**Background**

An operator of palletising and machine-loading cells runs its own machines and pays for their repair. It needs a floor-mounted six-axis industrial robot arm for heavy sacks, castings and layers of goods. The control cabinet stands apart and is not part of this job.

**Goals**

- Carry 130 kg on the tool face, with the load's centre of gravity up to 250 mm ahead of that face.
- Reach 3,104 mm from the base's turning axis to the wrist centre.
- Serve pallets all round: 180° each way at the base. Tilt the tool at least 120° each way.
- Turn the three main joints at 100°/s or more, and the three wrist joints at 180°/s or more.
- Return to a taught point within ±0.1 mm.
- If the base axis runs into its end stop at full speed, the repair must not include a large structural piece.
- With the drives off, staff must be able to free any single joint at the arm.

**Constraints**

- Tool face to ISO 9409-1-125-6-M10.
- Three-phase 400 V drives in the cabinet. Protection IP54.
- No more than 1,500 kg. The arm is moved by a truck whose forks are 150 × 60 mm and stand 960 mm between centres. It must pass a 1,400 mm gate when parked.
- 300 arms a year, at no more than €38,000 each without the cabinet.
- The maker is a machine-building shop that mills, turns and cuts gears. It cannot finish hardened teeth, and no tool used only for this arm may cost more than €25,000.

## Design

**What 130 kg at three metres asks**

The load weighs 1,275 N. I start at the shoulder, because every kilogram further out ends up there. I choose links of 1,385 mm and 1,410 mm, with the forearm 200 mm above the elbow axis and the shoulder 300 mm ahead of the base axis. With the lower arm leaned 85° the reach is 300 + 1,385 sin 85° + √(1,410² + 200²) = 3,104 mm.

The worst place for the shoulder drive is not full stretch but 50° to 60° of lean with the forearm level. There I estimate about 10,000 N m with the load 250 mm out. The largest reducer that fits a shoulder barrel of 400 mm is rated at 7,000 N m, so something has to help it.

A counterweight 0.5 m beyond the axis would need 3,270 / (9.81 × 0.5 × sin 55°) = 814 kg, which breaks the mass limit. A nitrogen spring weighs about 40 kg. It pushes with 34 to 38 kN on a pin in the arm's hub, at a lever of 96 mm at 55° of lean, so it gives at least 34,000 × 0.0962 = 3,270 N m. Near upright its lever almost vanishes, as the lower arm's own moment does. The drive keeps an estimated 6,800 N m. A 40 N m motor through 203.52:1 at 85% gives 6,900 N m.

That leaves 100 N m in hand, and it decides much of what follows. A lower arm with two legs would spare the shoulder bearing, but 100 kg more iron halfway up costs 100 × 9.81 × 0.57 = 560 N m. So the arm is one-sided. The price is tilt: the spring acts 215 mm from the middle of the reducer's main bearings, and 38 kN × 0.215 m is 8,200 N m of their 15,000.

**Keeping the wrist light**

Motors 5 and 6 could sit in the wrist. That moves 17.5 kg outward by about 1.5 m, or 258 N m at the shoulder. Dropping their shafts wins back only part of it, and their leads would twist with axis 4. I put all three wrist motors behind the elbow, where they also balance the forearm a little. Spur pairs turn three nested tubes of 74, 46 and 25 mm, floating on greased splines, so no motor cable runs along the forearm. Mitre gears take two of the drives round the corners of the wrist.

The forearm is 150 mm across with a 10 mm wall at its slimmest. The load alone bends it at about 11 MPa there, so stiffness and castability set the wall, not strength. The fork that carries the tool is aluminium, a cast A356 housing with a 6061 cheek, because each kilogram at the wrist costs 25 N m at the shoulder. The neck behind it is waisted to 92 mm so that the fork swings 135°.

**Six drives**

All six reducers are cycloidal units whose main bearings are also the joint; only axis 5 has one more bearing, on the far side of the fork.

- Axis 1 has no weight to hold. The stretched arm's inertia is about 3,500 kg m², so 7,800 N m of peak torque speeds it up by 2.2 rad/s². I estimate the standing tilt at 14,000 N m, against bearings of 20,600.
- Axis 3 holds about 3,950 N m of its 4,900. It uses the same motor as axis 2, which is more than it needs, but gives the operator one spare for both.
- Axes 4 and 5 hold 1,275 × 0.49 m plus the fork, about 660 N m, against 700 and 750.
- Axis 6 has 350 N m, enough for a load 274 mm off its own axis.

The tightest motor speed on the main axes is at axis 2: 114°/s is 19 rpm, times 203.52 is 3,870 rpm of 4,000. The arm's hub is held by eighteen M16 screws. At about 130 kN each and a friction of 0.15 they carry 32 kN m, against a peak of 14.

**Iron, patterns and the price**

At 300 a year, welded links would need cutting, fitting, welding and stress relief before the same milling. Die casting fails on the tool limit. Sand casting gives hollow, curved links from one set of patterns, so base, turret, lower arm, elbow, forearm and wrist body are ductile iron. The price decides for iron over aluminium wherever the shoulder can bear the weight. Walls are 13 to 18 mm in most places, with draft, 3 mm of stock on milled seats and openings for the cores.

The shoulder barrel stands ahead of the ring that bolts to reducer 1. Its two 18 mm side walls therefore run down through the deck, and a 24 mm floor closes them to a box.

Spur gears are 16MnCr5, hobbed here and then case hardened. Their flanks are honed outside, since the shop cannot do it. Mitre gears are catalogue parts, set with shims. Plain shafts are turned C45, hardened where seals run, and brackets and sheet covers are laser cut.

**A full turn and a cheap crash**

A fixed stop as wide as the one I need would take 9° from each side and leave ±171°. So a tab under the turret pushes a loose steel dog along a covered trough, which frees the full ±180°. Two degrees later a honeycomb block on the dog meets the trough's end. At its full 110°/s and full reach the arm carries about 6.5 kJ, or 6.9 with the load 250 mm out. The block takes 55 kN × 0.1 m = 5.5 kJ, and the motor's brake about 2.6 kJ over the same 20°. A crash costs the dog and its blocks, under twelve screws. Axes 2 and 3 meet polyurethane buffers.

**Cables and hand release**

Power, signal and air enter at a plate on the back of the base. The harness rises through a 106 mm bore in axis 1. Motors 1 and 2 and the turret's earth have their own leads, and the rest runs in a 64 mm conduit round the turret and up through the hollow arm. Its last loop is 1,240 mm long, and axis 3 takes 1,200 at its end. Six sunk buttons behind a slotted guard lift the brakes one by one, live only with the cabinet's key switch turned and its enabling switch held.

**Building and servicing it**

The base comes first, with dog and trough cover. The turret is lowered on with reducer 1 and screwed from below. Then come the shoulder drive, lower arm and balancer, which gets its gas only after both pins are in. The elbow follows, then the forearm with its gear shafts as one stack, the tubes, the wrist and the fork. Wrist motors, harness and covers close the job. The motors come off from outside. The cover under the base can be reached only with the arm lifted, so the wiring there is serviced through the connector plate.

**Check against the brief**

- Load: to be tested. Holding fits on paper, but with an estimated 6,800 N m of 6,900 at axis 2 the margin is smaller than the estimate's own error. A spring 10 °C colder than at filling loses 3.4%, or 110 N m, which is all of it. Before release the castings must be weighed and axes 2 and 4 worked out again for the coldest hall; if they fail, weight must come off beyond the elbow. Fast swings are the other weak spot. With the load at the flange and axis 1 slowing at 170°/s², where gearing losses help the drive, the shoulder bearings would see an estimated 14,930 of 15,000 N m: 8,100 from spring and weight, and 6,830 from the swing. The load 250 mm further out adds up to 1,275 × 0.25 = 319 N m by its weight and 130 × (3.59 × 3.29 − 3.34 × 3.04) × 2.97 = 640 N m by the swing. So I lock 140°/s² into the drive of axis 1 for every load, at the price of slower swings. The bearings then see up to 8,100 + 319 + (6,830 + 640) × 140/170 = 14,570 N m, again with little in hand for an estimate; this sum must be redone with the weighed parts and a warm spring. The lock is a setting in the cabinet; nothing in the arm enforces it.
- Reach: met, 3,104 mm.
- Base turn and tool tilt: met, ±180° and ±135°. The fork's second bearing sits on a milled trunnion, and is up to 0.055 mm out of line at the ends of the swing. Bearing play takes about 0.04 mm; what the bearing bears as the fork flexes by the rest is still to be worked out.
- Speeds: met, 110°/s at the slowest main joint, which is axis 1, and 210°/s at the slowest wrist joint.
- ±0.1 mm: to be tested.
- Crash: to be tested with the load 250 mm out. Block and brake take 8.1 kJ. At 120°/s the arm would carry about 8.2 kJ with the load there, slightly more than they take. The drive of axis 1 is therefore capped at 110°/s, which leaves 8.2 × (110/120)² = 6.9 kJ. The block takes 5.5 of these, so the test must also show that the brake closes early enough for the other 1.4.
- Hand release: met, one button for each joint, as long as the cabinet supplies the brakes' 24 V. A freed joint can drop, so arm and load must be slung first.
- Tool face and 400 V: met, six M10 threads on 125 mm with a 160 h8 pilot, and 400 V motors.
- IP54: to be tested.
- Mass: met. My estimates lie between 1,245 and 1,277 kg, and harness and oil add far less than the 220 kg that remain.
- Truck and gate: the gate is met, the truck not yet. The pockets are 188 × 108 mm inside at 960 mm centres. Their screw heads take 16 mm of that width and leave the forks 3 mm beside them, too little for a driver's aim and the forks' play. Low-head screws, 9 mm high, must replace them and leave 10 mm. The parked arm is about 1,220 mm wide over pockets and cable loop.
- Price and tool limit: not costed. The parts still need quotes at 300 a year against €38,000, and each pattern set and special tool one against €25,000. Iron sand castings, catalogue mitre gears and shared motors serve the price, and patterns instead of dies serve the tool limit.

design.py (build123d, millimetres) builds the pieces and their assembly, and ends with product, the parts list, where each made piece names the folder of its shop programs. Its other words: bodies: what moves as one, the first standing still; joins: how the copies of a body hold; joints: a tree, each at 0 in the pose drawn; stops: copies that meet at the end of a range; loops: pins that close a linkage; couples: gears, screws, belts and cables; followers: pushed along until they touch; cables: drawn only; order: each copy with the way it comes from, and how far; show: about six seconds of the product at work; stands: false if it is held, hung or bolted down; mounted: what a wall, door or bench holds; pushed: stays until it is moved on; yearly: how many are made in a year; spec: the ratings, loads, sizes and flows of such a product; drives: what moves each axis; tools: tool points with their payload; tolerances: datums, sizes and fits that matter, by piece. Part 1 of 6:

FILE: design.py
"""Six-axis handling robot: 130 kg payload, 3104 mm reach."""

from functools import cache
from math import acos, asin, atan2, cos, degrees, hypot, pi, radians, sin, sqrt, tan
from typing import NamedTuple

from build123d import *


# ---------------------------------------------------------------- standards
PITCH = {3: 0.5, 4: 0.7, 5: 0.8, 6: 1, 8: 1.25, 10: 1.5, 12: 1.75, 16: 2}
CLEARANCE = {3: 3.4, 4: 4.5, 5: 5.5, 6: 6.6, 8: 9, 10: 11, 12: 13.5, 16: 17.5}
TAP_DRILL = {3: 2.5, 4: 3.3, 5: 4.2, 6: 5, 8: 6.8, 10: 8.5, 12: 10.2, 16: 14}
HEAD = {3: (5.5, 2.5), 4: (7, 3), 5: (8.5, 4), 6: (10, 5), 8: (13, 6), 10: (16, 8), 12: (18, 10), 16: (24, 14)}  # ISO 4762: head, socket
COUNTERBORE = {4: 8, 5: 10, 6: 11, 8: 15, 10: 18, 12: 20, 16: 26}
KEYS = {5: (5, 3, 2.3), 6: (6, 3.5, 2.8), 10: (8, 5, 3.3)}  # DIN 6885 by width: height, depth in the shaft, depth in the hub
LOW_KEYS = {10: (6, 3.7, 2.4)}  # DIN 6885 part 3, for hollow shafts
SLIP, RUN, EASY = 0.04, 0.06, 0.12  # play on the diameter of a close pilot, a running fit and an easy pilot
SEAT, PRESS, THIN_PRESS = 0.011, 0.03, 0.09  # grip of a ground bearing seat (m5), of a pin, and of a large ring or cap
SLIDE, END_PLAY = 0.015, 0.5  # a floating bearing: the play of its outer ring (H7), and the room along its seat
RAMP = 20  # in degrees, the lead-in that opens a seal's lip
STOCK, DRAFT, LEAD_IN = 3, 1.2, 0.5  # machining stock on castings, their draft in degrees, the usual chamfer
SEAL_CORD, GROOVE = 2.5, (3.4, 2)  # an O-ring's cord, and the width and depth of its groove: squeezed by 20%
RUNNER = (38, 24)  # width and height of the large castings' runners
X, Y, Z = Vector(1, 0, 0), Vector(0, 1, 0), Vector(0, 0, 1)


def on(at, z, x=None):
    """The place at a point, with its z along a direction."""
    z = Vector(z)
    return Location(Plane(origin=at, z_dir=z, x_dir=x or (Y if abs(z.X) > 0.9 else X)))


def polar(r, angle, centre=(0, 0)):
    return centre[0] + r * cos(radians(angle)), centre[1] + r * sin(radians(angle))


def ring(r, count, start=0.0):
    return tuple(polar(r, start + k * 360 / count) for k in range(count))


def grid(dx, dy, centre=(0, 0)):
    return tuple((centre[0] + i * dx / 2, centre[1] + j * dy / 2) for i, j in ((1, 1), (-1, 1), (-1, -1), (1, -1)))


def clusters(outer, inner, angles):
    """Groups of six screws on a reducer's carrier, between its crankshafts."""
    return tuple(polar(r, a + b) for a in angles for r, fan in ((outer, (-25.5, -8.5, 8.5, 25.5)), (inner, (-13, 13))) for b in fan)


class Holes(NamedTuple):
    """Like holes in one face, whose z points out of the metal."""
    face: Location
    spots: tuple
    d: float
    depth: float
    kind: str = "drill"  # drill, tap, ream or bore
    through: bool = False
    counterbore: tuple = ()  # diameter, depth
    fine: float = 0  # pitch of a thread that is not coarse
    point: int = 140  # the drill's
    sink: float = 0  # width of the 90 degree countersink that breaks an open mouth

    @property
    def pitch(self):
        return self.fine or PITCH.get(self.d, 0)

    def seen_from(self, place):
        return self._replace(face=place.inverse() * self.face)

    def places(self, z=0.0):
        return [self.face * Pos(x, y, z) for x, y in self.spots]

    def threads(self):
        return [{"male": False, "d": self.d, "pitch": self.pitch, "from": list(a.position), "to": list(b.position)} for a, b in zip(self.places(), self.places(-self.depth))]


PLUG, RAM_PLUG = (10, 1, 8), (20, 1.5, 10)  # DIN 906: thread, pitch, length


def ports(face, spots, wall, plug=PLUG):
    """Holes through the wall of an oil room, for taper plugs."""
    return Holes(face, spots, plug[0], wall, "tap", True, fine=plug[1])


def zero_hole(face, depth, d=8, through=False):
    """One of two reamed holes across a joint, which a gauge pin joins when the axis stands at its zero."""
    return Holes(face, ((0, 0),), d, depth, "ream", through, point=118)


class Bolts(NamedTuple):
    """Like screws through one joint face, whose z points to their heads."""
    face: Location
    spots: tuple
    d: int
    length: int
    grip: float
    sunk: float = 0  # depth of the counterbore
    wall: float = 0  # thickness of the tapped wall, where the thread goes through

    def clear(self):
        top = self.grip + self.sunk
        return Holes(self.face * Pos(0, 0, top), self.spots, CLEARANCE[self.d], top, "drill", True, (COUNTERBORE[self.d], self.sunk) if self.sunk else ())

    def tapped(self):
        return Holes(self.face, self.spots, self.d, self.wall or round(self.length - self.grip + 2 * PITCH[self.d]), "tap", bool(self.wall))

    def seats(self):
        return [self.face * Pos(x, y, self.grip) for x, y in self.spots]

    def moved(self, place):
        return self._replace(face=place * self.face)


class Dowel(NamedTuple):
    """A diamond pin that clocks a piloted flange, shut in between two blind holes of half its length."""
    face: Location
    spot: tuple
    d: int = 10
    length: int = 20

    def hole(self, side):
        face = self.face if side < 0 else self.face * Rot(180, 0, 0)
        return Holes(face, ((self.spot[0], -side * self.spot[1]),), self.d, self.length / 2 - self.d / 10, "ream")

    def seat(self, head=-1):
        """Its x points away from the pilot, and its head to that side of the face."""
        x, y = self.spot
        return self.face * on((x, y, 0), head * Z, (x, y, 0)) * Pos(0, 0, -self.length / 2)


class Seat(NamedTuple):
    """A milled round face, or a bore with its floor; z points out of the metal."""
    floor: Location
    d: float
    cored: float = 0  # diameter that the casting leaves open
    depth: float = 0  # of the bore's wall; 0 for a plain face


class Flat(NamedTuple):
    """A milled pad."""
    face: Location
    length: float
    width: float


class Groove(NamedTuple):
    """For an O-ring of that bore, in a face whose z points out of the metal."""
    face: Location
    d: int

    @property
    def radii(self):
        return self.d / 2 - 0.3, self.d / 2 - 0.3 + GROOVE[0]

    def seat(self):
        return self.face * Pos(0, 0, SEAL_CORD / 2 - GROOVE[1])


class Clip(NamedTuple):
    """A circlip in a bore or on a shaft, standing on z = 0."""
    series: str
    d: int
    groove: float
    rim: int  # diameter of its free edge
    t: float
    width: float  # of the groove

    @property
    def inside(self):
        return self.groove > self.d


class Turned(NamedTuple):
    """A stepped round piece from z = 0: (diameter, z where the step ends) outside and inside; a bore of 0 is solid."""
    outside: tuple
    inside: tuple = ()
    edge: float = LEAD_IN
    ramps: tuple = ()  # heights of the outer steps that a seal's lip climbs

    @property
    def length(self):
        return self.outside[-1][1]

    def line(self, inner=False):
        """(radius, z) along the outside or the bore, with a lead-in on each edge."""
        steps, way, points = (self.inside or ((0, self.length),), -1, []) if inner else (self.outside, 1, [])
        for k, (d, end) in enumerate(steps):
            for z, other, inward in ((steps[k - 1][1] if k else 0, k - 1, 1), (end, k + 1, -1)):
                drop = way * (d - steps[other][0]) / 2 if 0 <= other < len(steps) else self.edge + 1
                edge = [(d / 2 - way * self.edge, z), (d / 2, z + inward * self.edge)] if d > 11 * inner and drop > self.edge else [(d / 2, z)]
                if z in self.ramps and not inner and drop > 0:
                    edge = [(steps[other][0] / 2, z), (d / 2, z + inward * drop / tan(radians(RAMP)))]
                points += edge[::inward]
        return points

    def profile(self):
        return self.line() + self.line(True)[::-1]


class Gear(NamedTuple):
    """Spur teeth of 20 degrees between two heights."""
    module: float
    teeth: int
    z0: float
    z1: float
    backlash: float = 0.1

    @property
    def tip(self):
        return self.module * (self.teeth + 2)


class Spline(NamedTuple):
    """Involute spline teeth on a shaft's end, and the neck beside them in which the hob runs out."""
    module: float
    teeth: int
    length: int
    neck: int

    @property
    def tip(self):
        return self.module * (self.teeth + 2)

    @property
    def bore(self):
        return self.module * (self.teeth - 2)

    def on_end(self, blank, end):
        """The teeth at the lower (-1) or upper (1) end of a blank, and the neck's diameter and heights."""
        z0, neck = (0, self.length) if end < 0 else (blank.length - self.length, blank.length - self.length - self.neck)
        return Gear(self.module, self.teeth, z0, z0 + self.length, SLIP), (self.bore - self.module, neck, neck + self.neck)


class Keyway(NamedTuple):
    """A parallel key on a diameter, toward +x, between two heights."""
    d: float
    width: int
    z0: float
    z1: float
    low: bool = False

    @property
    def sizes(self):
        return (LOW_KEYS if self.low else KEYS)[self.width]

    @property
    def name(self):
        return f"Key {self.width}x{self.sizes[0]}x{self.z1 - self.z0}"

    @property
    def floor(self):
        return round(self.d) / 2 - self.sizes[1]

    @property
    def roof(self):
        return round(self.d) / 2 + self.sizes[2]

    def seat(self):
        return on((self.floor, 0, (self.z0 + self.z1) / 2), X, Z)


# ---------------------------------------------------------------- axes and pose
SHOULDER_X, SHOULDER_Z, ARM_LENGTH, ELBOW_OFFSET, FOREARM_LENGTH, FLANGE_X = 300, 645, 1385, 200, 1410, 240
ARM_LEAN, ELBOW_DROP = -16, 25  # axis 2 from upright; axis 3 from the right angle
FLOOR = Location()
ARM = Pos(SHOULDER_X, 0, SHOULDER_Z) * Rot(0, ARM_LEAN, 0)  # on axis 2, z along the lower arm
FORE = ARM * Pos(0, 0, ARM_LENGTH) * Rot(0, ELBOW_DROP, 0) * Pos(0, 0, ELBOW_OFFSET)  # above axis 3, x along axis 4
WRIST = FORE * Pos(FOREARM_LENGTH, 0, 0)  # where axes 4, 5 and 6 meet


# ---------------------------------------------------------------- bought drives
class Motor(NamedTuple):
    """A housed servomotor: flange on z = 0, shaft toward +z."""
    name: str
    frame: int
    flange: int
    spigot: float
    circle: int
    screw: int
    shaft: int
    reach: int
    key: int
    end_screw: int
    body: int
    cap: int
    rotor: tuple  # diameter, length
    kg: float

    def bolts(self, place, length, wall=0):
        return Bolts(place * Rot(180, 0, 0), ring(self.circle / 2, 4, 45), self.screw, length, self.flange, 0, wall)

    def end_hole(self):
        return Holes(Pos(0, 0, self.reach), ((0, 0),), self.end_screw, 20, "tap")

    def keyway(self):
        return Keyway(self.shaft, self.key, 12, min(self.reach - 8, round(1.7 * self.shaft)))

    def socket(self, k):
        """Where the power (0) or the encoder (1) lead leaves."""
        return self.frame / 2 + 26, (k - 0.5) * 0.3 * self.frame, -self.body + (22, -self.cap / 2)[k]


HEAVY = Motor("AC servomotor 180 frame 400 V 8.4 kW 40 N m, 4000 rpm at most, brake 24 V 60 N m, PTC thermal protector, multi-turn absolute encoder", 180, 16, 114.3, 200, 12, 32, 58, 10, 8, 225, 50, (104, 145), 33)
LARGE = Motor("AC servomotor 180 frame 400 V 7.5 kW 28 N m, 3500 rpm at most, brake 24 V 48 N m, PTC thermal protector, multi-turn absolute encoder", 180, 16, 114.3, 200, 12, 32, 58, 10, 8, 190, 60, (104, 110), 27)
MEDIUM = Motor("AC servomotor 130 frame 400 V 3 kW 9.5 N m, 3500 rpm at most, brake 24 V 16 N m, PTC thermal protector, multi-turn absolute encoder", 130, 12, 110, 145, 8, 22, 50, 6, 6, 140, 40, (70, 76), 10.5)
SMALL = Motor("AC servomotor 110 frame 400 V 2 kW 6.4 N m, 3500 rpm at most, brake 24 V 10 N m, PTC thermal protector, multi-turn absolute encoder", 110, 12, 95, 130, 8, 19, 34, 6, 6, 130, 40, (60, 68), 7)
SPIGOT_HEIGHT, LIP = 4, 0.8  # a free lip stands so far inside its shaft
PINION_GAP, PINION_WEB = {1: 6, 2: 6, 3: 6, 4: 8, 5: 8, 6: 8}, {1: 8, 2: 10, 3: 10, 4: 10, 5: 10, 6: 6}  # from the motor's flange; under the draw screw's head
SPLINE = {4: Spline(1, 64, 30, 12), 5: Spline(1, 36, 30, 12), 6: Spline(0.5, 26, 25, 8)}  # at both ends of each drive tube, greased


class Reducer(NamedTuple):
    """A cycloidal reducer: the carrier's face on z = 0, the case behind it."""
    name: str
    ratio: float
    kg: tuple  # case, carrier, input gear, one main bearing, one input bearing
    length: int
    gap: int  # the carrier stands so far out of the case
    nose: int  # diameter of the case ahead of its flange
    flange: tuple  # diameter, depth of its front, depth of its back
    pilot: int
    race: int  # outside of the main bearings
    carrier: int
    input_z: int
    input: Turned
    bore: int  # through the carrier
    case_bolts: tuple  # spots, thread, length, counterbore
    dowel: tuple


def socket_input(length):
    """The input gear that is keyed on a motor's shaft, and drawn against its end by a screw."""
    socket = HEAVY.reach - PINION_GAP[2]
    return Turned(((50, length),), ((HEAVY.shaft, socket), (CLEARANCE[HEAVY.end_screw], socket + PINION_WEB[2]), (COUNTERBORE[HEAVY.end_screw], length)))


REDUCER = {
    1: Reducer("hollow cycloidal reducer size 320C, 35.61:1, 3136 N m, main bearings 20600 N m", 35.61, (22, 49, 5, 1.9), 110, 16, 444, (444, 16, 55), 370, 350, 320, -131,
               Turned(((150 - SLIP, 7), (184, 19), (150, 60), (156, 66), (150, 110)), ((128, 110),)), 124, (ring(204, 16, 11.25), 12, 50, 13), polar(135, 0)),
    2: Reducer("cycloidal reducer size 700N, 203.52:1, 7000 N m, main bearings 15000 N m", 203.52, (21, 73, 2, 3), 170, 10, 332, (395, 50, 80), 353, 316, 284, -192,
               socket_input(140), 0, (ring(186, 24, 7.5), 12, 35, 13), polar(90, 0)),
    3: Reducer("cycloidal reducer size 500N, 159:1, 4900 N m, main bearings 11000 N m", 159, (11, 41, 1.4, 1.7), 135, 10, 284, (326, 30, 55), 284, 268, 240, -152,
               socket_input(108), 0, (ring(152.5, 20, 9), 12, 45, 0), polar(85, 90)),
    4: Reducer("hollow cycloidal reducer size 100C, 36.75:1, 980 N m, main bearings 2450 N m", 36.75, (6.5, 11, 1.5, 0.55), 102, 7, 216, (262, 42, 86), 224, 204, 188, -162,
               Turned(((SPLINE[4].tip, 42), (70, 58), (64, 100), (70, 106), (64, 146)), ((48, 139), (52 - SEAT, 146)), ramps=(42,)), 54, (ring(120, 16, 11.25), 8, 45, 12), polar(82, 0)),
    5: Reducer("cycloidal reducer size 80N, 81:1, 784 N m, main bearings 1660 N m, input shaft on two 6008", 81, (3, 5.1, 0.7, 0.25, 0.19), 72, 4, 160, (196, 28, 50), 160, 148, 134, -90,
               Turned(((35 + SEAT, 38), (40, 55), (46, 65), (40, 80))), 32, (ring(89, 12, 15), 8, 35, 0), polar(30, 0)),  # an anvil in the bore backs the input while its mitre gear is pressed on
    6: Reducer("cycloidal reducer size 42N, 81:1, 412 N m, main bearings 1660 N m, input shaft on two 6203", 81, (2, 3.8, 0.14, 0.14, 0.065), 57, 5, 140, (176, 29, 37), 132, 122, 110, -79,
               Turned(((15 + SEAT, 20), (17, 36), (23, 60), (17, 72))), 16, (ring(80, 16, 11.25), 6, 20, 0), polar(45, 0)),  # its bore takes an anvil too
}
REDUCER_KEY = {5: Keyway(35, 10, 14, 36, True), 6: Keyway(15, 5, 2, 18)}
INPUT_BEARINGS = {5: ("6008", (40, 65)), 6: ("6203", (24, 60))}  # they carry the overhung mitre gears: size, and heights on the input shaft

# Each reducer's output face, in the frame of the link that holds its case
BASE_SEAT_Z, HUB_SEAT_Y, HEAD_SEAT_Y, WRIST_SEAT_X, CHEEK_SEAT_Y, FLANGE_SEAT_X = 256, -165, -216, -258, -120, 211
CASE = {1: on((0, 0, BASE_SEAT_Z), -Z), 2: on((SHOULDER_X, HUB_SEAT_Y, SHOULDER_Z), -Y), 3: on((0, HEAD_SEAT_Y, -ELBOW_OFFSET), -Y),
        4: on((FOREARM_LENGTH + WRIST_SEAT_X, 0, 0), X), 5: on((0, CHEEK_SEAT_Y, 0), -Y), 6: on((FLANGE_SEAT_X, 0, 0), X)}
# and in the frame of the link on its carrier
CARRIER = {1: CASE[1], 2: on((0, HUB_SEAT_Y, 0), -Y), 3: on((0, HEAD_SEAT_Y, ARM_LENGTH), -Y), 4: on((WRIST_SEAT_X, 0, 0), X), 5: CASE[5], 6: CASE[6]}
CASE_FRAME = {1: FLOOR, 2: FLOOR, 3: FORE, 4: FORE, 5: WRIST, 6: WRIST}
CARRIER_FRAME = {1: FLOOR, 2: ARM, 3: ARM, 4: WRIST, 5: WRIST, 6: WRIST}
HUB_GROUPS = (90, 180, 270)  # the fourth quarter lies behind the balancer's lug
CHEEK_WEB, CARRIER_RING = 12, (124, 84, 4)  # a steel ring spreads the heads of carrier screws 5 on the aluminium cheek: 230 MPa at 50 kN each
CARRIER_BOLTS = {1: Bolts(CARRIER[1], ring(135, 16, 11.25), 16, 55, 28, 3), 2: Bolts(CARRIER[2], clusters(102, 70, HUB_GROUPS), 16, 50, 26, 3),
                 3: Bolts(CARRIER[3], clusters(93, 62, (30, 150, 270)), 16, 50, 26, 2), 4: Bolts(CARRIER[4], ring(82, 12, 15), 10, 40, 22),
                 5: Bolts(CARRIER[5], ring(52, 12, 15), 10, 35, CHEEK_WEB + CARRIER_RING[2]), 6: Bolts(CARRIER[6], ring(29, 8), 10, 25, 10, 10.5)}
CARRIER_DOWEL = {n: Dowel(CARRIER[n], r.dowel, *((10, 20) if n < 5 else (6, 12))) for n, r in REDUCER.items()}
CASE_BOLTS = {n: Bolts(CASE[n] * Pos(0, 0, -r.flange[2]), *r.case_bolts[:3], r.flange[2] - r.flange[1] - r.case_bolts[3], r.case_bolts[3]) for n, r in REDUCER.items()}
CASE_SEAT = {n: b.face for n, b in CASE_BOLTS.items()}

# ---------------------------------------------------------------- gears and shafts
# After hardening the spur gears go out to a gear shop, which hones their flanks to ISO 1328 grade 6; the teeth are drawn and hobbed as honed
CENTRE_TEETH, PINION_1_TEETH, CENTRE_Z = Gear(2.5, 106, 0, 22), Gear(2.5, 24, 32, 58), 380
CENTRE_GEAR = Turned(((CENTRE_TEETH.tip, 22),), ((150, 22),))
CENTRE_BOLTS = Bolts(Pos(0, 0, CENTRE_Z), ring(84, 8), 6, 25, 15, 7, 12)
GEAR_4_X, GEAR_5_X, GEAR_6_X = 100, 72, 42  # along the forearm
GEAR_4, GEAR_5, GEAR_6 = Gear(2, 72, 0, 22), Gear(2, 56, 0, 20), Gear(2, 25, 0, 16)
PINION_TEETH = {1: PINION_1_TEETH, 4: Gear(2, 30, 71, 95), 5: Gear(2, 46, 43, 65), 6: Gear(2, 29, 13, 31)}


def centres(a, b):
    return a.module * (a.teeth + b.teeth) / 2


MOTOR = {1: LARGE, 2: HEAVY, 3: HEAVY, 4: MEDIUM, 5: MEDIUM, 6: SMALL}
MOTOR_1_Z, MOTOR_2_Y, MOTOR_3_Y, BACK_X, BACK_WALL = 442, 33, -58, 20, 18
MOTOR_ANGLE = {4: 132, 5: 48, 6: 270}  # round the forearm's axis, from +y
MOTOR_SPOT = {n: polar(centres(g, PINION_TEETH[n]), MOTOR_ANGLE[n]) for n, g in ((4, GEAR_4), (5, GEAR_5), (6, GEAR_6))}
MOTOR_AT = {1: on((0, centres(CENTRE_TEETH, PINION_1_TEETH), MOTOR_1_Z), -Z, -X), 2: on((SHOULDER_X, MOTOR_2_Y, SHOULDER_Z), -Y, Z),
            3: on((0, MOTOR_3_Y, -ELBOW_OFFSET), -Y, -X), 4: on((BACK_X, *MOTOR_SPOT[4]), X, Z), 5: on((BACK_X, *MOTOR_SPOT[5]), X, Z), 6: on((BACK_X, *MOTOR_SPOT[6]), X, Y)}
MOTOR_FRAME = {1: FLOOR, 2: FLOOR, 3: FORE, 4: FORE, 5: FORE, 6: FORE}
MOTOR_WALL = {2: 24, 3: 20}
MOTOR_BOLTS = {n: m.bolts(MOTOR_AT[n], 35 if n < 4 else 20, MOTOR_WALL.get(n, 0)) for n, m in MOTOR.items()}


def pinion_blank(n, hub):
    teeth, motor = PINION_TEETH[n], MOTOR[n]
    socket = motor.reach - PINION_GAP[n]
    web = socket + PINION_WEB[n]
    end = max(teeth.z1, web)
    bore = ((motor.shaft, socket), (CLEARANCE[motor.end_screw], web)) + (((COUNTERBORE[motor.end_screw], end),) if end > web else ())
    return Turned(((hub, teeth.z0), (teeth.tip, teeth.z1)) + (((hub, end),) if end > teeth.z1 else ()), bore)


PINION = {n: pinion_blank(n, hub) for n, hub in ((1, 48), (4, 38), (5, 38), (6, 34))}
PINION_KEY = {n: MOTOR[n].keyway()._replace(z0=0, z1=MOTOR[n].keyway().z1 - PINION_GAP[n] + 2) for n in PINION}
KEY_RELIEF = 4  # width of the groove behind a blind keyway, in which the slotting tool runs out
PINION_RELIEF = {n: (key.z1, Clip("", key.d, round(2 * hypot(key.roof, key.width / 2) + 1), key.d - 1, 0, KEY_RELIEF)) for n, key in PINION_KEY.items()}
PINION_BOLT = {n: Bolts(MOTOR_AT[n] * Pos(0, 0, MOTOR[n].reach), ((0, 0),), MOTOR[n].end_screw, 25 if n < 6 else 20, PINION_WEB[n]) for n in MOTOR}

# Each nested shaft is located by the bearing at its gear, floats in the other, and has a lip seal toward the dry tubes
GEAR_SHAFT_4 = Turned(((GEAR_4.tip, 22), (76, 34), (70 + SEAT, 114), (SPLINE[4].tip, 156)), ((68 - SEAT, 15), (48, 138 - END_PLAY), (52 + SLIDE, 156)), ramps=(114,))
GEAR_SHAFT_5 = Turned(((GEAR_5.tip, 20), (46, 28), (40 + SEAT, 44), (39, 164), (40 + SEAT, 186), (SPLINE[5].tip, 228)), ((32 - SEAT, 9), (21.5, 214 - END_PLAY), (24 + SLIDE, 228)), ramps=(186,))
GEAR_6_BLANK = Turned(((GEAR_6.tip, 16), (28, 28), (23, 30)), ((28, 4), (15, 30)))
GEAR_6_KEY = Keyway(15, 5, 4, 30)
ELBOW_SHAFT = Turned(((15 + SEAT, 39), (17, 244), (15 + SEAT, 262), (SPLINE[6].tip, 295)), (), 0.3, (262,))
WRIST_TUBE_X, WRIST_SHAFT_X, CARTRIDGE_X = -465, -500, WRIST_SEAT_X + 1  # from the wrist centre; the cartridge lies 1 behind the face that clamps on reducer 4
WRIST_TUBE = Turned(((SPLINE[5].tip, 42), (39, 176), (40 + SEAT, 202), (46, 208), (40 + SEAT, 232), (39, 384), (40 + SEAT, 397), (35 + SEAT, 429)),
                    ((24 + SLIDE, 14 + END_PLAY), (20, 422), (28 - SEAT, 429)), ramps=(176, 232))
WRIST_SHAFT = Turned(((SPLINE[6].tip, 33), (15 + SEAT, 49), (17, 457), (15 + SEAT, 484)), (), 0.3, (33,))
SEAL_TRACKS, TRACK_HRC = {"Elbow shaft": (252, 262), "Wrist tube": (180, 232), "Wrist shaft": (33, 41)}, 56  # the heights between which the C45 shafts are induction hardened, and then plunge ground
TUBE_FLOAT, TUBE_FUNNEL = 1, 1.5  # end play of a drive tube, and the lead-in that catches its free end
TUBE_SPAN = {4: (GEAR_4_X + GEAR_SHAFT_4.length, CASE[4].position.X + REDUCER[4].input_z), 5: (GEAR_5_X + GEAR_SHAFT_5.length, FOREARM_LENGTH + WRIST_TUBE_X),
             6: (GEAR_6_X + ELBOW_SHAFT.length, FOREARM_LENGTH + WRIST_SHAFT_X)}  # between the ends of the two shafts
TUBE_X = {n: x0 - SPLINE[n].length - TUBE_FLOAT for n, (x0, _) in TUBE_SPAN.items()}
TUBE_LENGTH = {n: round(x1 + SPLINE[n].length + TUBE_FLOAT - TUBE_X[n]) for n, (_, x1) in TUBE_SPAN.items()}
DRIVE_TUBE = {n: Turned(((d, TUBE_LENGTH[n]),), ((SPLINE[n].bore, TUBE_LENGTH[n]),), TUBE_FUNNEL) for n, d in ((4, 74), (5, 46), (6, 25))}
TUBE_SPLINES = {n: [Gear(s.module, s.teeth, z, z + s.length + 2 * TUBE_FLOAT, 0) for z in (0, TUBE_LENGTH[n] - s.length - 2 * TUBE_FLOAT)] for n, s in SPLINE.items()}
TUBE_RELIEF = 3  # width of the groove behind each spline, in which its cutter runs out
TUBE_RELIEFS = {n: [(z, Clip("", SPLINE[n].bore, SPLINE[n].tip + 1, SPLINE[n].bore - 1, 0, TUBE_RELIEF)) for z in (near.z1, far.z0 - TUBE_RELIEF)] for n, (near, far) in TUBE_SPLINES.items()}
SHAFT_SPLINES = {name: SPLINE[n].on_end(blank, end) for name, n, blank, end in (("Gear shaft 4", 4, GEAR_SHAFT_4, 1), ("Gear shaft 5", 5, GEAR_SHAFT_5, 1), ("Elbow shaft", 6, ELBOW_SHAFT, 1),
                                                                                 ("Wrist tube", 5, WRIST_TUBE, -1), ("Wrist shaft", 6, WRIST_SHAFT, -1))}
CARTRIDGE = Turned(((104, 10), (72 - SLIP, 59), (71, 189)), ((62 + SLIDE, 12 + END_PLAY), (56, 22), (52, 177), (62 - SEAT, 189)))
CARTRIDGE_BOLTS = Bolts(on((CARTRIDGE_X + CARTRIDGE.outside[0][1], 0, 0), -X), ring(44, 4, 45), 6, 16, 3.5, 6.5)
CROSS_Y, WRIST_GEAR_Y, WRIST_TEETH = 16, 72, Gear(2, 29, 12, 26)
CROSS_SHAFT = Turned(((15 + SEAT, 29), (20, 47), (15 + SEAT, 85)))
WRIST_GEAR = Turned(((23, 3), (28, 12), (WRIST_TEETH.tip, 26)), ((15, 26),))
WRIST_GEAR_KEY = Keyway(15, 5, 0, 26)
IDLER_X = centres(WRIST_TEETH, WRIST_TEETH)
CROSS_X = 2 * IDLER_X
IDLER_TEETH, IDLER_Y, IDLER_BEARING_Z = Gear(2, 29, 2, 16), 82, 4
IDLER = Turned(((42, 2), (IDLER_TEETH.tip, 16)), ((32 - SEAT, 14), (28, 16)))
STUD_Y, STUD = 59, Turned(((12 + PRESS, 18), (17, 27), (12 + SEAT / 2, 40)))
STUD_CLIP_Z = 37
SHAFT_KEYS = {"Elbow shaft": [Keyway(15, 5, 8, 24)], "Wrist tube": [Keyway(35, 10, 399, 421, True)], "Wrist shaft": [Keyway(15, 5, 466, 482)], "Cross shaft": [Keyway(15, 5, 2, 18), Keyway(15, 5, 62, 78)]}
SHIM = 1  # a pack of DIN 988 shims behind each mitre gear, chosen from 0.2 to 1.8 in steps of 0.05 to put its apex on the mate's axis


class Mitre(NamedTuple):
    """A catalogue mitre gear: apex at the origin, hub toward +z."""
    module: float
    teeth: int
    face: int
    bore: int
    key: Keyway
    hub: int
    boss: int
    back: int  # mounting distance

    @property
    def shoulder(self):
        """From the apex to the face that backs its shims."""
        return self.back + SHIM


BIG_MITRE = Mitre(2.5, 25, 10, 35, Keyway(35, 10, 43, 67, True), 52, 45, 67)  # keyed in the hub only, so that a rim of 5 stays under the teeth
SMALL_MITRE = Mitre(2, 20, 9, 15, Keyway(15, 5, 0, 35), 26, 21, 35)
EYE_BEARING = "GE40UK-2RS"
BEARINGS = {"6002": (15, 32, 9), "6201": (12, 32, 10), "6203": (17, 40, 12), "6802": (15, 24, 5), "6902": (15, 28, 7), "6008": (40, 68, 15), "6808": (40, 52, 7),
            "6814": (70, 90, 10), "6908": (40, 62, 12), "6914": (70, 100, 16), EYE_BEARING: (40, 62, 28)}
SEALS = {"Cable tube seal": (120, 140, 12), "Gearbox seal": (70, 90, 10), "Trunnion seal": (75, 90, 8), "Shaft 5 seal": (40, 52, 7), "Shaft 6 seal": (15, 24, 5), "Cartridge seal": (40, 56, 8)}
CLIPS = {"Circlip": Clip("DIN 472", 32, 33.7, 27, 1.2, 1.3), "Nose circlip": Clip("DIN 471", 70, 67, 80, 2.5, 2.65), "Trunnion circlip": Clip("DIN 471", 70, 67, 80, 2.5, 2.65),
         "Idler circlip": Clip("DIN 471", 12, 11.5, 16, 1, 1.1), "Shaft 5 circlip": Clip("light series SW", 40, 38.5, 43, 1.5, 1.6), "Shaft 6 circlip": Clip("light series SW", 15, 14.4, 17.5, 1.2, 1.3)}
NOSE_SPACER, SPACER_GROOVE, SPACER_GROOVE_Z = Turned(((100 - EASY, 30),), ((88, 30),)), Clip("", 100, 94, 104, 0, 6), 12  # between the two nose bearings; two dog points in its groove hold the stack in the nose
SHAFT_CLIPS = {  # each ring on a shaft: its name, the height of the face that it bears on, and the way that it stands from there
    "Gear shaft 4": [("Nose circlip", GEAR_SHAFT_4.outside[1][1] + 2 * BEARINGS["6914"][2] + NOSE_SPACER.length, 1)],
    "Gear shaft 5": [("Shaft 5 circlip", GEAR_4_X + GEAR_SHAFT_4.inside[1][1] + END_PLAY + BEARINGS["6808"][2] - GEAR_5_X, 1)],
    "Elbow shaft": [("Shaft 6 circlip", GEAR_6_BLANK.inside[0][1], -1), ("Shaft 6 circlip", ELBOW_SHAFT.outside[1][1] + BEARINGS["6802"][2], 1)],
    "Wrist shaft": [("Shaft 6 circlip", WRIST_SHAFT.outside[1][1] - BEARINGS["6802"][2], -1)],
    "Cross shaft": [("Shaft 6 circlip", WRIST_GEAR_Y + WRIST_GEAR.length - CROSS_Y, 1)]}
SHAFT_GROOVES = {shaft: [(z - CLIPS[name].width * (side < 0), CLIPS[name]) for name, z, side in clips] for shaft, clips in SHAFT_CLIPS.items()}
IDLER_GROOVE = (IDLER_BEARING_Z - CLIPS["Circlip"].width, CLIPS["Circlip"])  # its circlip and the shoulder of the bore hold the idler on its bearing

# ---------------------------------------------------------------- base
FOOT, FOOT_CORNER, FOOT_HEIGHT, FOOT_RELIEF, FOOT_PAD = 710, 100, 32, (280, 5), (200, 84, 38)
FOOT_PAD_R, FOOT_BOLT_SPAN, FOOT_HOLE = 398, 110, 22
DRUM_R, DRUM_TOP, NECK_R, NECK_TOP, BASE_WALL, BASE_CEILING = 276, 238, 222, 270, 15, 225
RIB_WIDTH, RIB_ANGLES, RIB_BLEND = 122, (0, 90, 270), 8
RIB_SIDE = [(200, 16, 0), (354, 16, 0), (316, 196, 70), (240, 232, 0), (200, 232, 0)]
BOX_BACK, BOX_LEAN, BOX_WIDTH, BOX_TOP, BOX_FRONT = -472, 9, 420, 220, -170
BOX_FACE = on((BOX_BACK + 104 * tan(radians(BOX_LEAN)), 0, 120), (-cos(radians(BOX_LEAN)), 0, sin(radians(BOX_LEAN))), -Y)
WINDOW, PLATE, PLATE_T, GASKET_T = (350, 140), (396, 180), 4, 2
PLATE_SEAT = Flat(BOX_FACE, PLATE[0] + 6, PLATE[1] + 6)  # milled for the gasket
GASKET_SQUEEZE = 0.3  # under the connector plate
PLATE_BOLTS = Bolts(BOX_FACE, grid(374, 156) + grid(82, 156), 6, 16, PLATE_T + GASKET_T - GASKET_SQUEEZE, 0, BASE_WALL)
FOOT_HOLES = Holes(Pos(0, 0, FOOT_PAD[2]), tuple(polar(s * FOOT_BOLT_SPAN / 2, a + 90, polar(FOOT_PAD_R, a)) for a in (45, 135, 225, 315) for s in (1, -1)), FOOT_HOLE, FOOT_PAD[2], "drill", True, (40, 1.5))
FOOT_DOWELS = Holes(Pos(0, 0, FOOT_HEIGHT), ((322, 105), (-105, 322)), 10, FOOT_HEIGHT, "ream", True, sink=LEAD_IN)
CABLE_TUBE_Z, CABLE_TUBE = 219, Turned(((170, 8), (120 - EASY, 222)), ((106, 222),), 1)
CABLE_TUBE_BOLTS = Bolts(on((0, 0, CABLE_TUBE_Z + 8), -Z), ring(74, 4, 45), 6, 20, 8)
BASE_GROOVE, CABLE_TUBE_GROOVE = Groove(Pos(0, 0, BASE_SEAT_Z), 225), Groove(CABLE_TUBE_BOLTS.face, 128)
OIL_RELIEF = Seat(Pos(0, 0, BASE_SEAT_Z - 2), 212, 114)  # leads the oil of axis 1 to its drain
DRAIN_ANGLE, DRAIN_R, DRAIN_BOSS_R, DRAIN_Z = 112.5, 101, 226, 247  # the drain is drilled out through the far side of the neck
BASE_PORT = ports(Rot(0, 0, DRAIN_ANGLE) * on((DRAIN_BOSS_R + 0.4, 0, DRAIN_Z), X), ((0, 0),), 12)
BASE_DRAIN = [Holes(BASE_PORT.face, ((0, 0),), 9, DRAIN_BOSS_R - DRAIN_R, point=118), Holes(OIL_RELIEF.floor, (polar(DRAIN_R, DRAIN_ANGLE),), 8, OIL_RELIEF.floor.position.Z - DRAIN_Z, point=118)]
MANHOLE_R, MANHOLE_RIM, BOTTOM_COVER_R, BOTTOM_COVER_T = 236, 30, 263, 3  # in the floor of the base, shut by a gasketed cover
BOTTOM_SEAT = Seat(on((0, 0, 13), -Z), 2 * BOTTOM_COVER_R + 6, 2 * MANHOLE_R, 13)
BOTTOM_BOLTS = Bolts(BOTTOM_SEAT.floor, ring(250, 16, 11.25), 6, 12, BOTTOM_COVER_T + GASKET_T)
ZERO_1_ANGLE, ZERO_1_Z, ZERO_1_LUG = 135, 258, ((233, 255), 24, 247)  # the turret's lug: its radii, width and lower end
BASE_ZERO = zero_hole(Rot(0, 0, ZERO_1_ANGLE) * on((NECK_R + 0.5, 0, ZERO_1_Z), X), 14)


class Buffer(NamedTuple):
    """Solid polyurethane on a steel plate with a stud."""
    d: int
    height: int
    grams: int
    stud: tuple = (10, 10)

    def hole(self, face):
        return Holes(face, ((0, 0),), self.stud[0], self.stud[1] + 2, "tap")


# A buffer bears its drive's peak torque at 19 MPa on axis 2 and 27 on axis 3
BUFFER, SHOULDER_BUFFER = Buffer(50, 30, 110), Buffer(63, 40, 210)
# The turret's tab pushes a dog round a greased trough until, 2 degrees past the half turn, a honeycomb block on the dog meets the trough's end.
# The block bears the drive's peak torque (27 kN). At full speed and reach the arm and its rotors carry 6.5 kJ, or 6.9 with the load 250 out: in 20 degrees more the block takes 5.5 and the brake up to 2.6.
OVERTRAVEL, DOG_R, DOG_BLOCK, DOG_HORN = 2, 291, (67, 26, 35.5), (30, 9, 76)  # width, angle (of the blocks' middles; of the horn with half the tab) and height
CRASH_BLOCK, CRASH_NOSE, CRASH_R, CRASH_STROKE, CRASH_KN = (140, 58, 34), 10, 287, 100, 55  # each lies as a chord in the trough, with a bevelled nose
DOG_SWING, CRASH_SWING = DOG_HORN[1] + OVERTRAVEL, round(degrees(CRASH_STROKE / CRASH_R))
TROUGH_TOP, TROUGH_WIDTH, TROUGH_DEPTH, TROUGH_WALL, DOG_COVER_RIM, DOG_COVER_T = 221, 68, 36, 12, 22, 8
TROUGH_FLARE = 35  # in degrees: the trough's sides spread up to the ceiling, and leave a full wall behind the seat of its cover
DOG_AT = Pos(0, 0, TROUGH_TOP - TROUGH_DEPTH) * Rot(0, 0, 180)
CRASH_AT = [DOG_AT * Rot(0, 0, s * DOG_BLOCK[1]) * Pos(CRASH_R, 0, (TROUGH_DEPTH - CRASH_BLOCK[2]) / 2) * Rot(0, 0, s * 90) for s in (1, -1)]
DOG_COVER_BOLTS = Bolts(DOG_AT * Pos(0, 0, TROUGH_DEPTH), tuple(polar(DOG_R + s * (TROUGH_WIDTH + DOG_COVER_RIM) / 2, a) for s in (1, -1) for a in range(-45, 46, 18)), 8, 25, DOG_COVER_T)

# ---------------------------------------------------------------- turret
DECK_BOTTOM, DECK_TOP, DECK_PARTING, DECK_PLATE, GEAR_ROOM_R, GEAR_ROOM_TOP = 311, 430, 410, 16, 182, 408
DECK = [(-328, -377, 15), (35, -377, 60), (205, -325, 120), (350, -98, 20), (394, -88, 16), (394, 78, 16), (215, 295, 80), (-190, 295, 120), (-328, 120, 120)]
DECK_RING_R = 226  # of the ring that seats on reducer 1
DECK_RIBS = (75, 135, 195, 235, 275, 315)
RING_FEEDS, RING_FEED_WIDTH = (45, 195), 56  # webs that lead the iron from two risers down to the ring
STEP, STEP_TOP = [(135, -226, 12), (262, -226, 20), (348, -84, 8), (135, -84, 8)], 460
GUARD_R, GUARD_SPAN, GUARD_TOP = 180, (-86, -58), 518
BARREL_R, BARREL_Y, BARREL_CAVITY_Y, MOTOR_WELL_R = 200, (-85, 70), MOTOR_2_Y - MOTOR_WALL[2], 178
BARREL_SIDE = [(SHOULDER_X, SHOULDER_Z, BARREL_R), (70, 520, -50), (110, 425, 0), (392, 425, 0), (446, 440, -50)]
BARREL_HOLLOW = [(130, 400, 0), (368, 400, 0), (376, 460, 10), (392, 500, 0), (300, 560, 0), (136, 560, 6)]
BARREL_WALL = 18  # both side walls of the barrel's foot go on down through the deck, from the ring to the nose
NOSE_FLOOR, NOSE_FLOOR_TOP = [(0, 0, DECK_RING_R - 4), (222, -127, -30), (420, -97, 0), (420, 82, 0), (230, 112, -30)], 338  # closes them to a box, and runs round into the ring
NOSE_WINDOW = (56, 100, 16, (340, -8))  # in that floor, for the core: length, width, corner and centre
BALANCER_Y, TAIL = -292, (-270, 520)
TAIL_LUG = [(*TAIL, 78), (-324, 428, 0), (-324, 380, 0), (20, 380, 0), (20, 429, 0), (10, 500, -68)]
TAIL_LUGS_Y, EYE_GAP, EYE_BOSS_R, PIN_CORE = ((-393, -369), (-215, -191)), 36, 44, 34
LUG_PAD_AT, LUG_PAD = (-168, 445), (74, 7)
LUG_PAD_HOLES = Holes(on((LUG_PAD_AT[0], TAIL_LUGS_Y[0][0] - LUG_PAD[1], LUG_PAD_AT[1]), -Y), grid(42, 42), 10, 18, "tap", sink=LEAD_IN)
NOSE_PAD_HOLES = Holes(on((403, 0, 446), X), ((-18, 0), (18, 0)), 8, 16, "tap", sink=LEAD_IN)
STOP_TAB = ((275, 305), 50, 234)  # its radii, width and lower end
TAB_HAUNCH = (92, 290)  # its width under the deck, and where it runs out: the tab yields at 100 kN, the crash block at 55
POCKET, POCKET_SPAN, POCKET_X, POCKET_Z = (200, 120, 6, 14), 1160, (-340, 215), 316  # width, height, wall, corner
POCKET_Y = POCKET_SPAN / 2 - POCKET[0]
POCKET_HOLE_X, POCKET_HOLE_GRID, POCKET_ACCESS, POCKET_PAD = -70, (122, 54), 34, (176, 92)
POCKET_PAD_DROP = 2  # the pads end 7 above the stop dog
POCKET_BOLTS = {s: Bolts(on((POCKET_HOLE_X, s * POCKET_Y, POCKET_Z), s * Y), grid(*POCKET_HOLE_GRID), 16, 30, POCKET[2]) for s in (-1, 1)}
RANGE_2, RANGE_3 = (-60, 85), (-200, 80)  # from upright, and from the right angle
BUFFERS, BUFFER_LUG, BUFFER_R = {2: SHOULDER_BUFFER, 3: BUFFER}, {2: 70, 3: 40}, {2: 237, 3: 211}  # width and radius of the lug that carries two
STOP_GAP = {n: BUFFER_LUG[n] / 2 + BUFFERS[n].height for n in BUFFERS}
SHOULDER_CLEAR_R = BARREL_R + 3  # round the flange of reducer 2
SHOULDER_PORTS = ports(on((SHOULDER_X, MOTOR_2_Y - 1, SHOULDER_Z), Y), ((0, 112), (0, -112)), MOTOR_WALL[2] - 1)  # oil in and out
DECK_DRAINS = Holes(Pos(0, 0, DECK_TOP), ((-270, -130), (-280, 20), (-150, 225), (215, 165), (290, 115)), 8, DECK_PLATE, "drill", True, sink=LEAD_IN)
DECK_PORT = ports(Pos(0, 0, DECK_TOP), ((-60, -135),), DECK_TOP - GEAR_ROOM_TOP)
TURRET_ZEROS = [zero_hole(Rot(0, 0, ZERO_1_ANGLE) * on((ZERO_1_LUG[0][1], 0, ZERO_1_Z), X), ZERO_1_LUG[0][1] - ZERO_1_LUG[0][0], through=True),
                zero_hole(Pos(SHOULDER_X, -36, SHOULDER_Z + BARREL_R), 12)]  # of axes 1 and 2

# ---------------------------------------------------------------- lower arm
HUB_R, HUB_Y, HEAD_R, HEAD_FACE_Y, ARM_WALL, ARM_EDGE = 180, (-215, -90), 154, -208, 14, 14
HUB_RIM_Y, HUB_BORE_R, HUB_EDGE, HUB_BLUNT_Z = (-176, -119), 170, 8, 115  # the hub flares out to a rim that covers the screws of reducer 2
ROD_PIN, ROD_LUG_R, ROD_LUG_Y = (150, 58), 80, -393
ARM_SIDE = [(*ROD_PIN, ROD_LUG_R), (-776, 75, 1000), (1628, 960, -1500), (10, ARM_LENGTH - 50, 158), (0, ARM_LENGTH, HEAD_R), (2343, 1230, 2500), (-1586, 380, -1500), (-59, 270, 28), (-68, 98, -140)]
ARM_INNER_LUG = [(118, 50, 62), (-820, 200, 1000)]  # the lug runs out into the hub
ARM_INNER_ARCH = (-76, 108, -130)
ARM_OUTER = [(-386, -60), (-393, 58), (-413, 300), (-423, 560), (-423, 790), (-409, 1020), (-368, 1290), (-304, 1580)]  # y, z
ARM_INNER = [(-90, 200), (-104, 290), (-160, 450), (-212, 660), (-232, 900), (-222, 1100), (-207, 1215)]
HUB_SIDE = [(0, 0, HUB_R), (120, 290, 20), (-70, 290, 20)]
ARM_HOLLOW = [(-300, 208, 0), (122, 208, 10), (190, 130, 0), (300, 130, 0), (300, 1600, 0), (-300, 1600, 0)]
HUB_HOLLOW = [(-116, 156, 6), (0, 120, 0), (166, 100, 6), (168, 240, 10), (20, 272, 10), (-76, 272, 6)]
HEAD_OPENING, HEAD_FLOOR_Y, HEAD_BOSS = [(0, ARM_LENGTH, 131), (-2, 1305, 135), (-8, 1160, 88), (-2, 1305, 135)], -244, (46, 16)
HEAD_FIELD, HEAD_FIELD_HEIGHT, HEAD_FIELD_ANGLES = [(40, -20, 4), (114, -44, 8), (114, 44, 8), (40, 20, 4)], 3, (90, 210, 330)  # raised between the groups of screws
HEAD_JACK_HOLES = Holes(on((0, HEAD_FLOOR_Y - HEAD_FIELD_HEIGHT, ARM_LENGTH), -Y), tuple(polar(68, a - 12) for a in HEAD_FIELD_ANGLES), 10, HEAD_SEAT_Y - HEAD_FLOOR_Y + HEAD_FIELD_HEIGHT, "tap", True, sink=LEAD_IN)  # push the carrier off its pilot
CONDUIT_OPENING, OPENING_EDGE = [(14, 373, 61), (14, 427, 61)], 5
ARM_OPENINGS = ((CONDUIT_OPENING, 380), (HEAD_OPENING, 270))
ARM_PADS, ARM_PAD, ARM_PAD_SPAN = [(-12, -416, 1020), (12, -429, 790), (36, -429, 564)], (140, 36), 100
ARM_PAD_HEIGHT, ARM_PAD_DRAFT = 14, 5
ARM_PAD_HOLES = [Holes(on(p, -Y), ((-ARM_PAD_SPAN / 2, 0), (ARM_PAD_SPAN / 2, 0)), 12, 24, "tap", True, sink=LEAD_IN) for p in ARM_PADS]
LABEL = (30, 675, 108, 52, -421)  # x, z, length, height, y of its floor

BALANCER_WAY = [(*ROD_PIN, 58), (88, 190, 20), (-200, 455, 0), (-200, -80, 0), (205, -80, 0)]  # its roof clears the barrel with the rear buffer squeezed to half
BALANCER_WAY_Y, BALANCER_WAY_CORNER = -366, 70  # the way's roof runs round into the hub's face
HUB_GUSSET = [(-100, 190, 0), (130, 190, 0), (-20, 300, 120), (-80, 520, 0), (-100, 520, 0)]  # the hub's face goes on inside the arm, up its rear wall
OVAL, OVAL_R, OVAL_DEPTH, OVAL_COVER_T = [(105, 0, 30), (0, 58, 116), (-105, 0, 30), (0, -58, 116)], 88, 22, 3
OVAL_LEDGE, OVAL_RIB = 3.5, 1.6  # the recess's ledge, and the ribs on a cover's skirt that crush against it
ROD_PIN_BLANK = Turned(((112, 10), (46 - SLIP, 87), (40 + SEAT, 115), (40 - SLIP, 143)), ((22, 30), (0, 143)))
TAIL_PIN_BLANK = Turned(((94, 10), (46 - SLIP, 87), (40 + SEAT, 115), (40 - SLIP, 148)))
ROD_PIN_AT, TAIL_PIN_AT = on((ROD_PIN[0], ROD_LUG_Y, ROD_PIN[1]), Y), on((TAIL[0], ROD_LUG_Y, TAIL[1]), Y)
PULL_HOLE = Holes(on((0, 0, ROD_PIN_BLANK.inside[0][1]), -Z), ((0, 0),), 16, 24, "tap")  # takes the screw that draws the rod pin
JACK_HOLE = Holes(on((TAIL[0], TAIL_LUGS_Y[1][1], TAIL[1]), Y), ((0, 0),), 12, 12, "tap", True)  # takes the screw that pushes the tail pin out, and is shut by a set screw
EYE_SPACER_Z, EYE_RECESS = 122, 45  # along each pin, the floor and diameter of the recess in the inner boss
EYE_SPACER = Turned(((EYE_RECESS - EASY, EYE_SPACER_Z - TAIL_PIN_BLANK.outside[2][1] - END_PLAY),), ((40.2, EYE_SPACER_Z - TAIL_PIN_BLANK.outside[2][1] - END_PLAY),), 0.3)  # backs the eye bearing's inner ring
ROD_PIN_BOLTS = Bolts(ROD_PIN_AT * Pos(0, 0, 10) * Rot(180, 0, 0), ring(48, 12, 15), 6, 12, 3.5, 6.5)
TAIL_PIN_BOLTS = Bolts(TAIL_PIN_AT * Pos(0, 0, 10) * Rot(180, 0, 0), ring(39, 8, 22.5), 6, 12, 3.5, 6.5)
BALANCER_BAND = (262, 280)
BALANCER_BARREL = [(0, 92), (66, 92), (74, 100), (74, 258), (72, 258), (72, BALANCER_BAND[0]), (73.5, BALANCER_BAND[0]), (73.5, BALANCER_BAND[1]), (70, BALANCER_BAND[1]), (70, 290),
                   (67, 290), (67, 496), (71, 496), (71, 512), (52, 512), (52, 526), (0, 526)]
BALANCER_ROD_D, BALANCER_EYE, PISTON, BALANCER_STROKE = 60, (88, 28), (84, 390, 420), (-125, 16)  # it is not at its end even with a buffer crushed flat
BALANCER_SPAN = (ARM * Pos(ROD_PIN[0], 0, ROD_PIN[1])).position - Vector(TAIL[0], 0, TAIL[1])
BALANCER = on((TAIL[0], BALANCER_Y, TAIL[1]), BALANCER_SPAN, Y)

# ---------------------------------------------------------------- elbow and forearm
ELBOW_R, ELBOW_Y, ELBOW_FACE_X, ELBOW_BORE, ELBOW_RING_R, ELBOW_WALL = 180, -200, 244, 180, 138, 13
ELBOW_BARREL = [(0, ELBOW_Y), (ELBOW_R, ELBOW_Y), (ELBOW_R, -138), (152, -80), (152, MOTOR_3_Y - 4), (0, MOTOR_3_Y - 4)]  # radius, y
GEARBOX = [(BACK_X + 4, (114, 122, 30), (114, 38, 30), (44, -88, 20)), (115, (98, 104, 46), (98, 34, 46), (34, -70, 38)),
           (178, (46, 48, 92), (46, 8, 92), (18, -42, 88)), (ELBOW_FACE_X - 16, (4, 3, 131), (4, -1, 131), (2, -4, 131))]  # x; y, z and radius of the shoulder, waist and foot
BELLY, BELLY_Y, BELLY_BLEND = [(28, -250, 178), (164, -76, 56)], (-152, 30), 7
ELBOW_TOP = 166
ELBOW_PAD_HOLES = Holes(Pos(150, 0, ELBOW_TOP), grid(50, 50), 12, 18, "tap", sink=LEAD_IN)
ELBOW_SMALL_PAD_HOLES = Holes(Pos(68, 0, ELBOW_TOP), ((0, -25), (0, 25)), 12, 14, "tap", sink=LEAD_IN)
STOP_HOLES = Holes(on((0, ELBOW_Y, -ELBOW_OFFSET), -Y), (polar(200, 22), polar(200, 48)), 10, 18, "tap", sink=LEAD_IN)  # take blocks that narrow the range
ZERO_3_SPOT = polar(173, 250)
ELBOW_ZERO = zero_hole(STOP_HOLES.face * Pos(*ZERO_3_SPOT), 12, 6)
ELBOW_PORTS = ports(on((0, MOTOR_3_Y - 4, -ELBOW_OFFSET), Y), ((0, 108), (-108, 0)), MOTOR_WALL[3] - 4)
GEARBOX_PORTS = ports(on((BACK_X + 4, 0, 0), -X), ((74, 18), (-74, 18)), BACK_WALL - 4)
FOREARM_BOLTS = Bolts(on((ELBOW_FACE_X, 0, 0), X), ring(122, 16, 11.25), 12, 40, 22)
FOREARM_DOWEL = Dowel(FOREARM_BOLTS.face, polar(106, 0))
ELBOW_GROOVE = Groove(FOREARM_BOLTS.face, 190)
NOSE_X, NOSE_SEAT_X, FOREARM_END_X, FOREARM_RING_R, FOREARM_WALL = 125, 134, 1066, 131, 10
NOSE_R, NOSE_SCREW = 63, (8, 16, 5.5, 4)  # ISO 4028: thread, length, and diameter and length of the dog point
NOSE_SPACER_X = NOSE_SEAT_X + BEARINGS["6914"][2]
NOSE_SCREW_HOLES = [Holes(Rot(a, 0, 0) * Pos(NOSE_SPACER_X + SPACER_GROOVE_Z + SPACER_GROOVE.width / 2, 0, NOSE_R), ((0, 0),), NOSE_SCREW[0], NOSE_R - BEARINGS["6914"][1] / 2, "tap", True) for a in (90, 270)]
BULKHEAD_X, BULKHEAD_HOLE = (1026, 1044), 78  # keeps the oil of reducer 4 out of the dry tube
FOREARM_PORTS = [ports(on((0, 0, 0), X) * Rot(0, 0, a) * on((112, 0, 1032), (15, 0, -25)), ((0, 0),), 22) for a in (45, -45)]  # on the far side
FOREARM_TUBE = [(104, 272), (97, 310), (84, 470), (75, 680), (76, 780), (78, 870), (80, 965), (88, 1005)]  # radius, x
FOREARM_CORE = [(86, 272), (84, 310), *[(r - FOREARM_WALL, x) for r, x in FOREARM_TUBE[2:]]]  # the wall thickens toward the flange that feeds it
FOREARM_SEAMS, SEAM = ((76.5, 686), (77.5, 762)), 2.5  # radius and x of a band's two ends, and the depth of the V that marks each
FOREARM_BOSSES = [(418, 99, 30, 8, 16), (610, 95, 50, 12, 36), (859, 95, 50, 12, 36)]  # x, top, span, thread, depth
BOSS_WEB_DROP = 5  # of the web between each pair of bosses
FOREARM_BOSS_HOLES = [Holes(Pos(x, 0, top), ((0, -span / 2), (0, span / 2)), d, depth, "tap", d > 8, sink=LEAD_IN) for x, top, span, d, depth in FOREARM_BOSSES]
PAD_PLUG = (12, 12, 12)  # thread, length and depth of the set screws that shut the through holes
FOREARM_PADS = [(537, -83), (799, -79), (950, -83), (950, 83)]  # x, z of the low pads under and on the tube

# ---------------------------------------------------------------- wrist
WRIST_RING_R, WRIST_RING_X, WRIST_ROOT_R, WRIST_NECK_R, WRIST_ROOM_R = 108, (-262, -233), 64, 46, 37.5  # behind the cheek the neck is waisted for the fork's swing of 135 degrees
SEAT_R, SEAT_Y = 100, (-70, -36)
TRUNNION = [(75, 64), (70 + SEAT, 80)]  # diameter, y where it ends
TRUNNION_SLIDE = 0.03  # play of its bearing's outer ring (G7)
WRIST_GROOVE = Groove(on((WRIST_SEAT_X, 0, 0), -X), 125)
WRIST_PORTS = [ports(Rot(0, a, 0) * on((50, 0, 0), X), ((0, 0),), 12) for a in (-45, 45)]  # for reducer 5 and the mitre gears
SWING_PORTS = [ports(Pos(CROSS_X, 0, 0) * Rot(0, a, 0) * on((34, 0, 0), X), ((0, 0),), 10) for a in (-140, 140)]  # for reducer 6
RAM_HOLE, RAM_WAY = ports(on((CROSS_X, -33, 0), -Y), ((0, 0),), 10, RAM_PLUG), 11  # on the front cross shaft's axis, to press its mitre gear on and off, and the radius of the notch that leads to it
PRONG_Y, PRONG_FLOOR_Y, PRONG = (50, 102), 78, [(0, 0, 74), (CROSS_X + 2, 0, 57)]
GEAR_ROOM = [(0, 0, 52), (CROSS_X, 0, 36)]
SWING_NOSE = [(CROSS_X, 0, 34), (150, -72, 4), (150, 72, 4)]
SWING_RING = [(0, 128), (58, 128), (90, 160), (90, 174), (0, 174)]  # radius, x
SWING_PAD = (166, 13, 26, 94)  # on top of the ring: x, length, width, top
SWING_BLOCK, SWING_EAR_X = ((104, 151), 116), 94  # its ears follow the reducer round, to hold the pins
COVER_T, COVER_GASKET_T = 8, 1
COVER_BOLTS = Bolts(on((0, PRONG_Y[1], 0), Y), (*(polar(63, a) for a in (90, 150, 210, 270)), (70, 54), (70, -54), (146, 36), (146, -36)), 6, 20, COVER_T + COVER_GASKET_T)
CHEEK_R, CHEEK_T, CHEEK_EDGE, CHEEK_CAP = 103, 32, 1.5, Turned(((132 + THIN_PRESS, 2), (120, 3)), (), 0.3)
CHEEK_AT = CARRIER[5] * Pos(0, 0, -2)
CHEEK_PLAY = 0.5  # round the carrier: the trunnion and the two pins locate the fork, and the carrier's screws are tightened last
CHEEK_GROOVE = Groove(CARRIER[5] * Rot(180, 0, 0), 40)  # seals the bore of the carrier
CHEEK = [(0, 0, CHEEK_R), (106, -78, -20), (145, -52, 6), (145, 52, 6), (106, 78, -20)]
CHEEK_BOLTS = Bolts(CHEEK_AT, tuple((134, z) for z in (-42, -14, 14, 42)), 10, 45, 17, 15)
CHEEK_PINS, CHEEK_PIN = ((113, 44), (113, -44)), (16, 40)  # they take the torque of axis 5 from the cheek to the swing housing
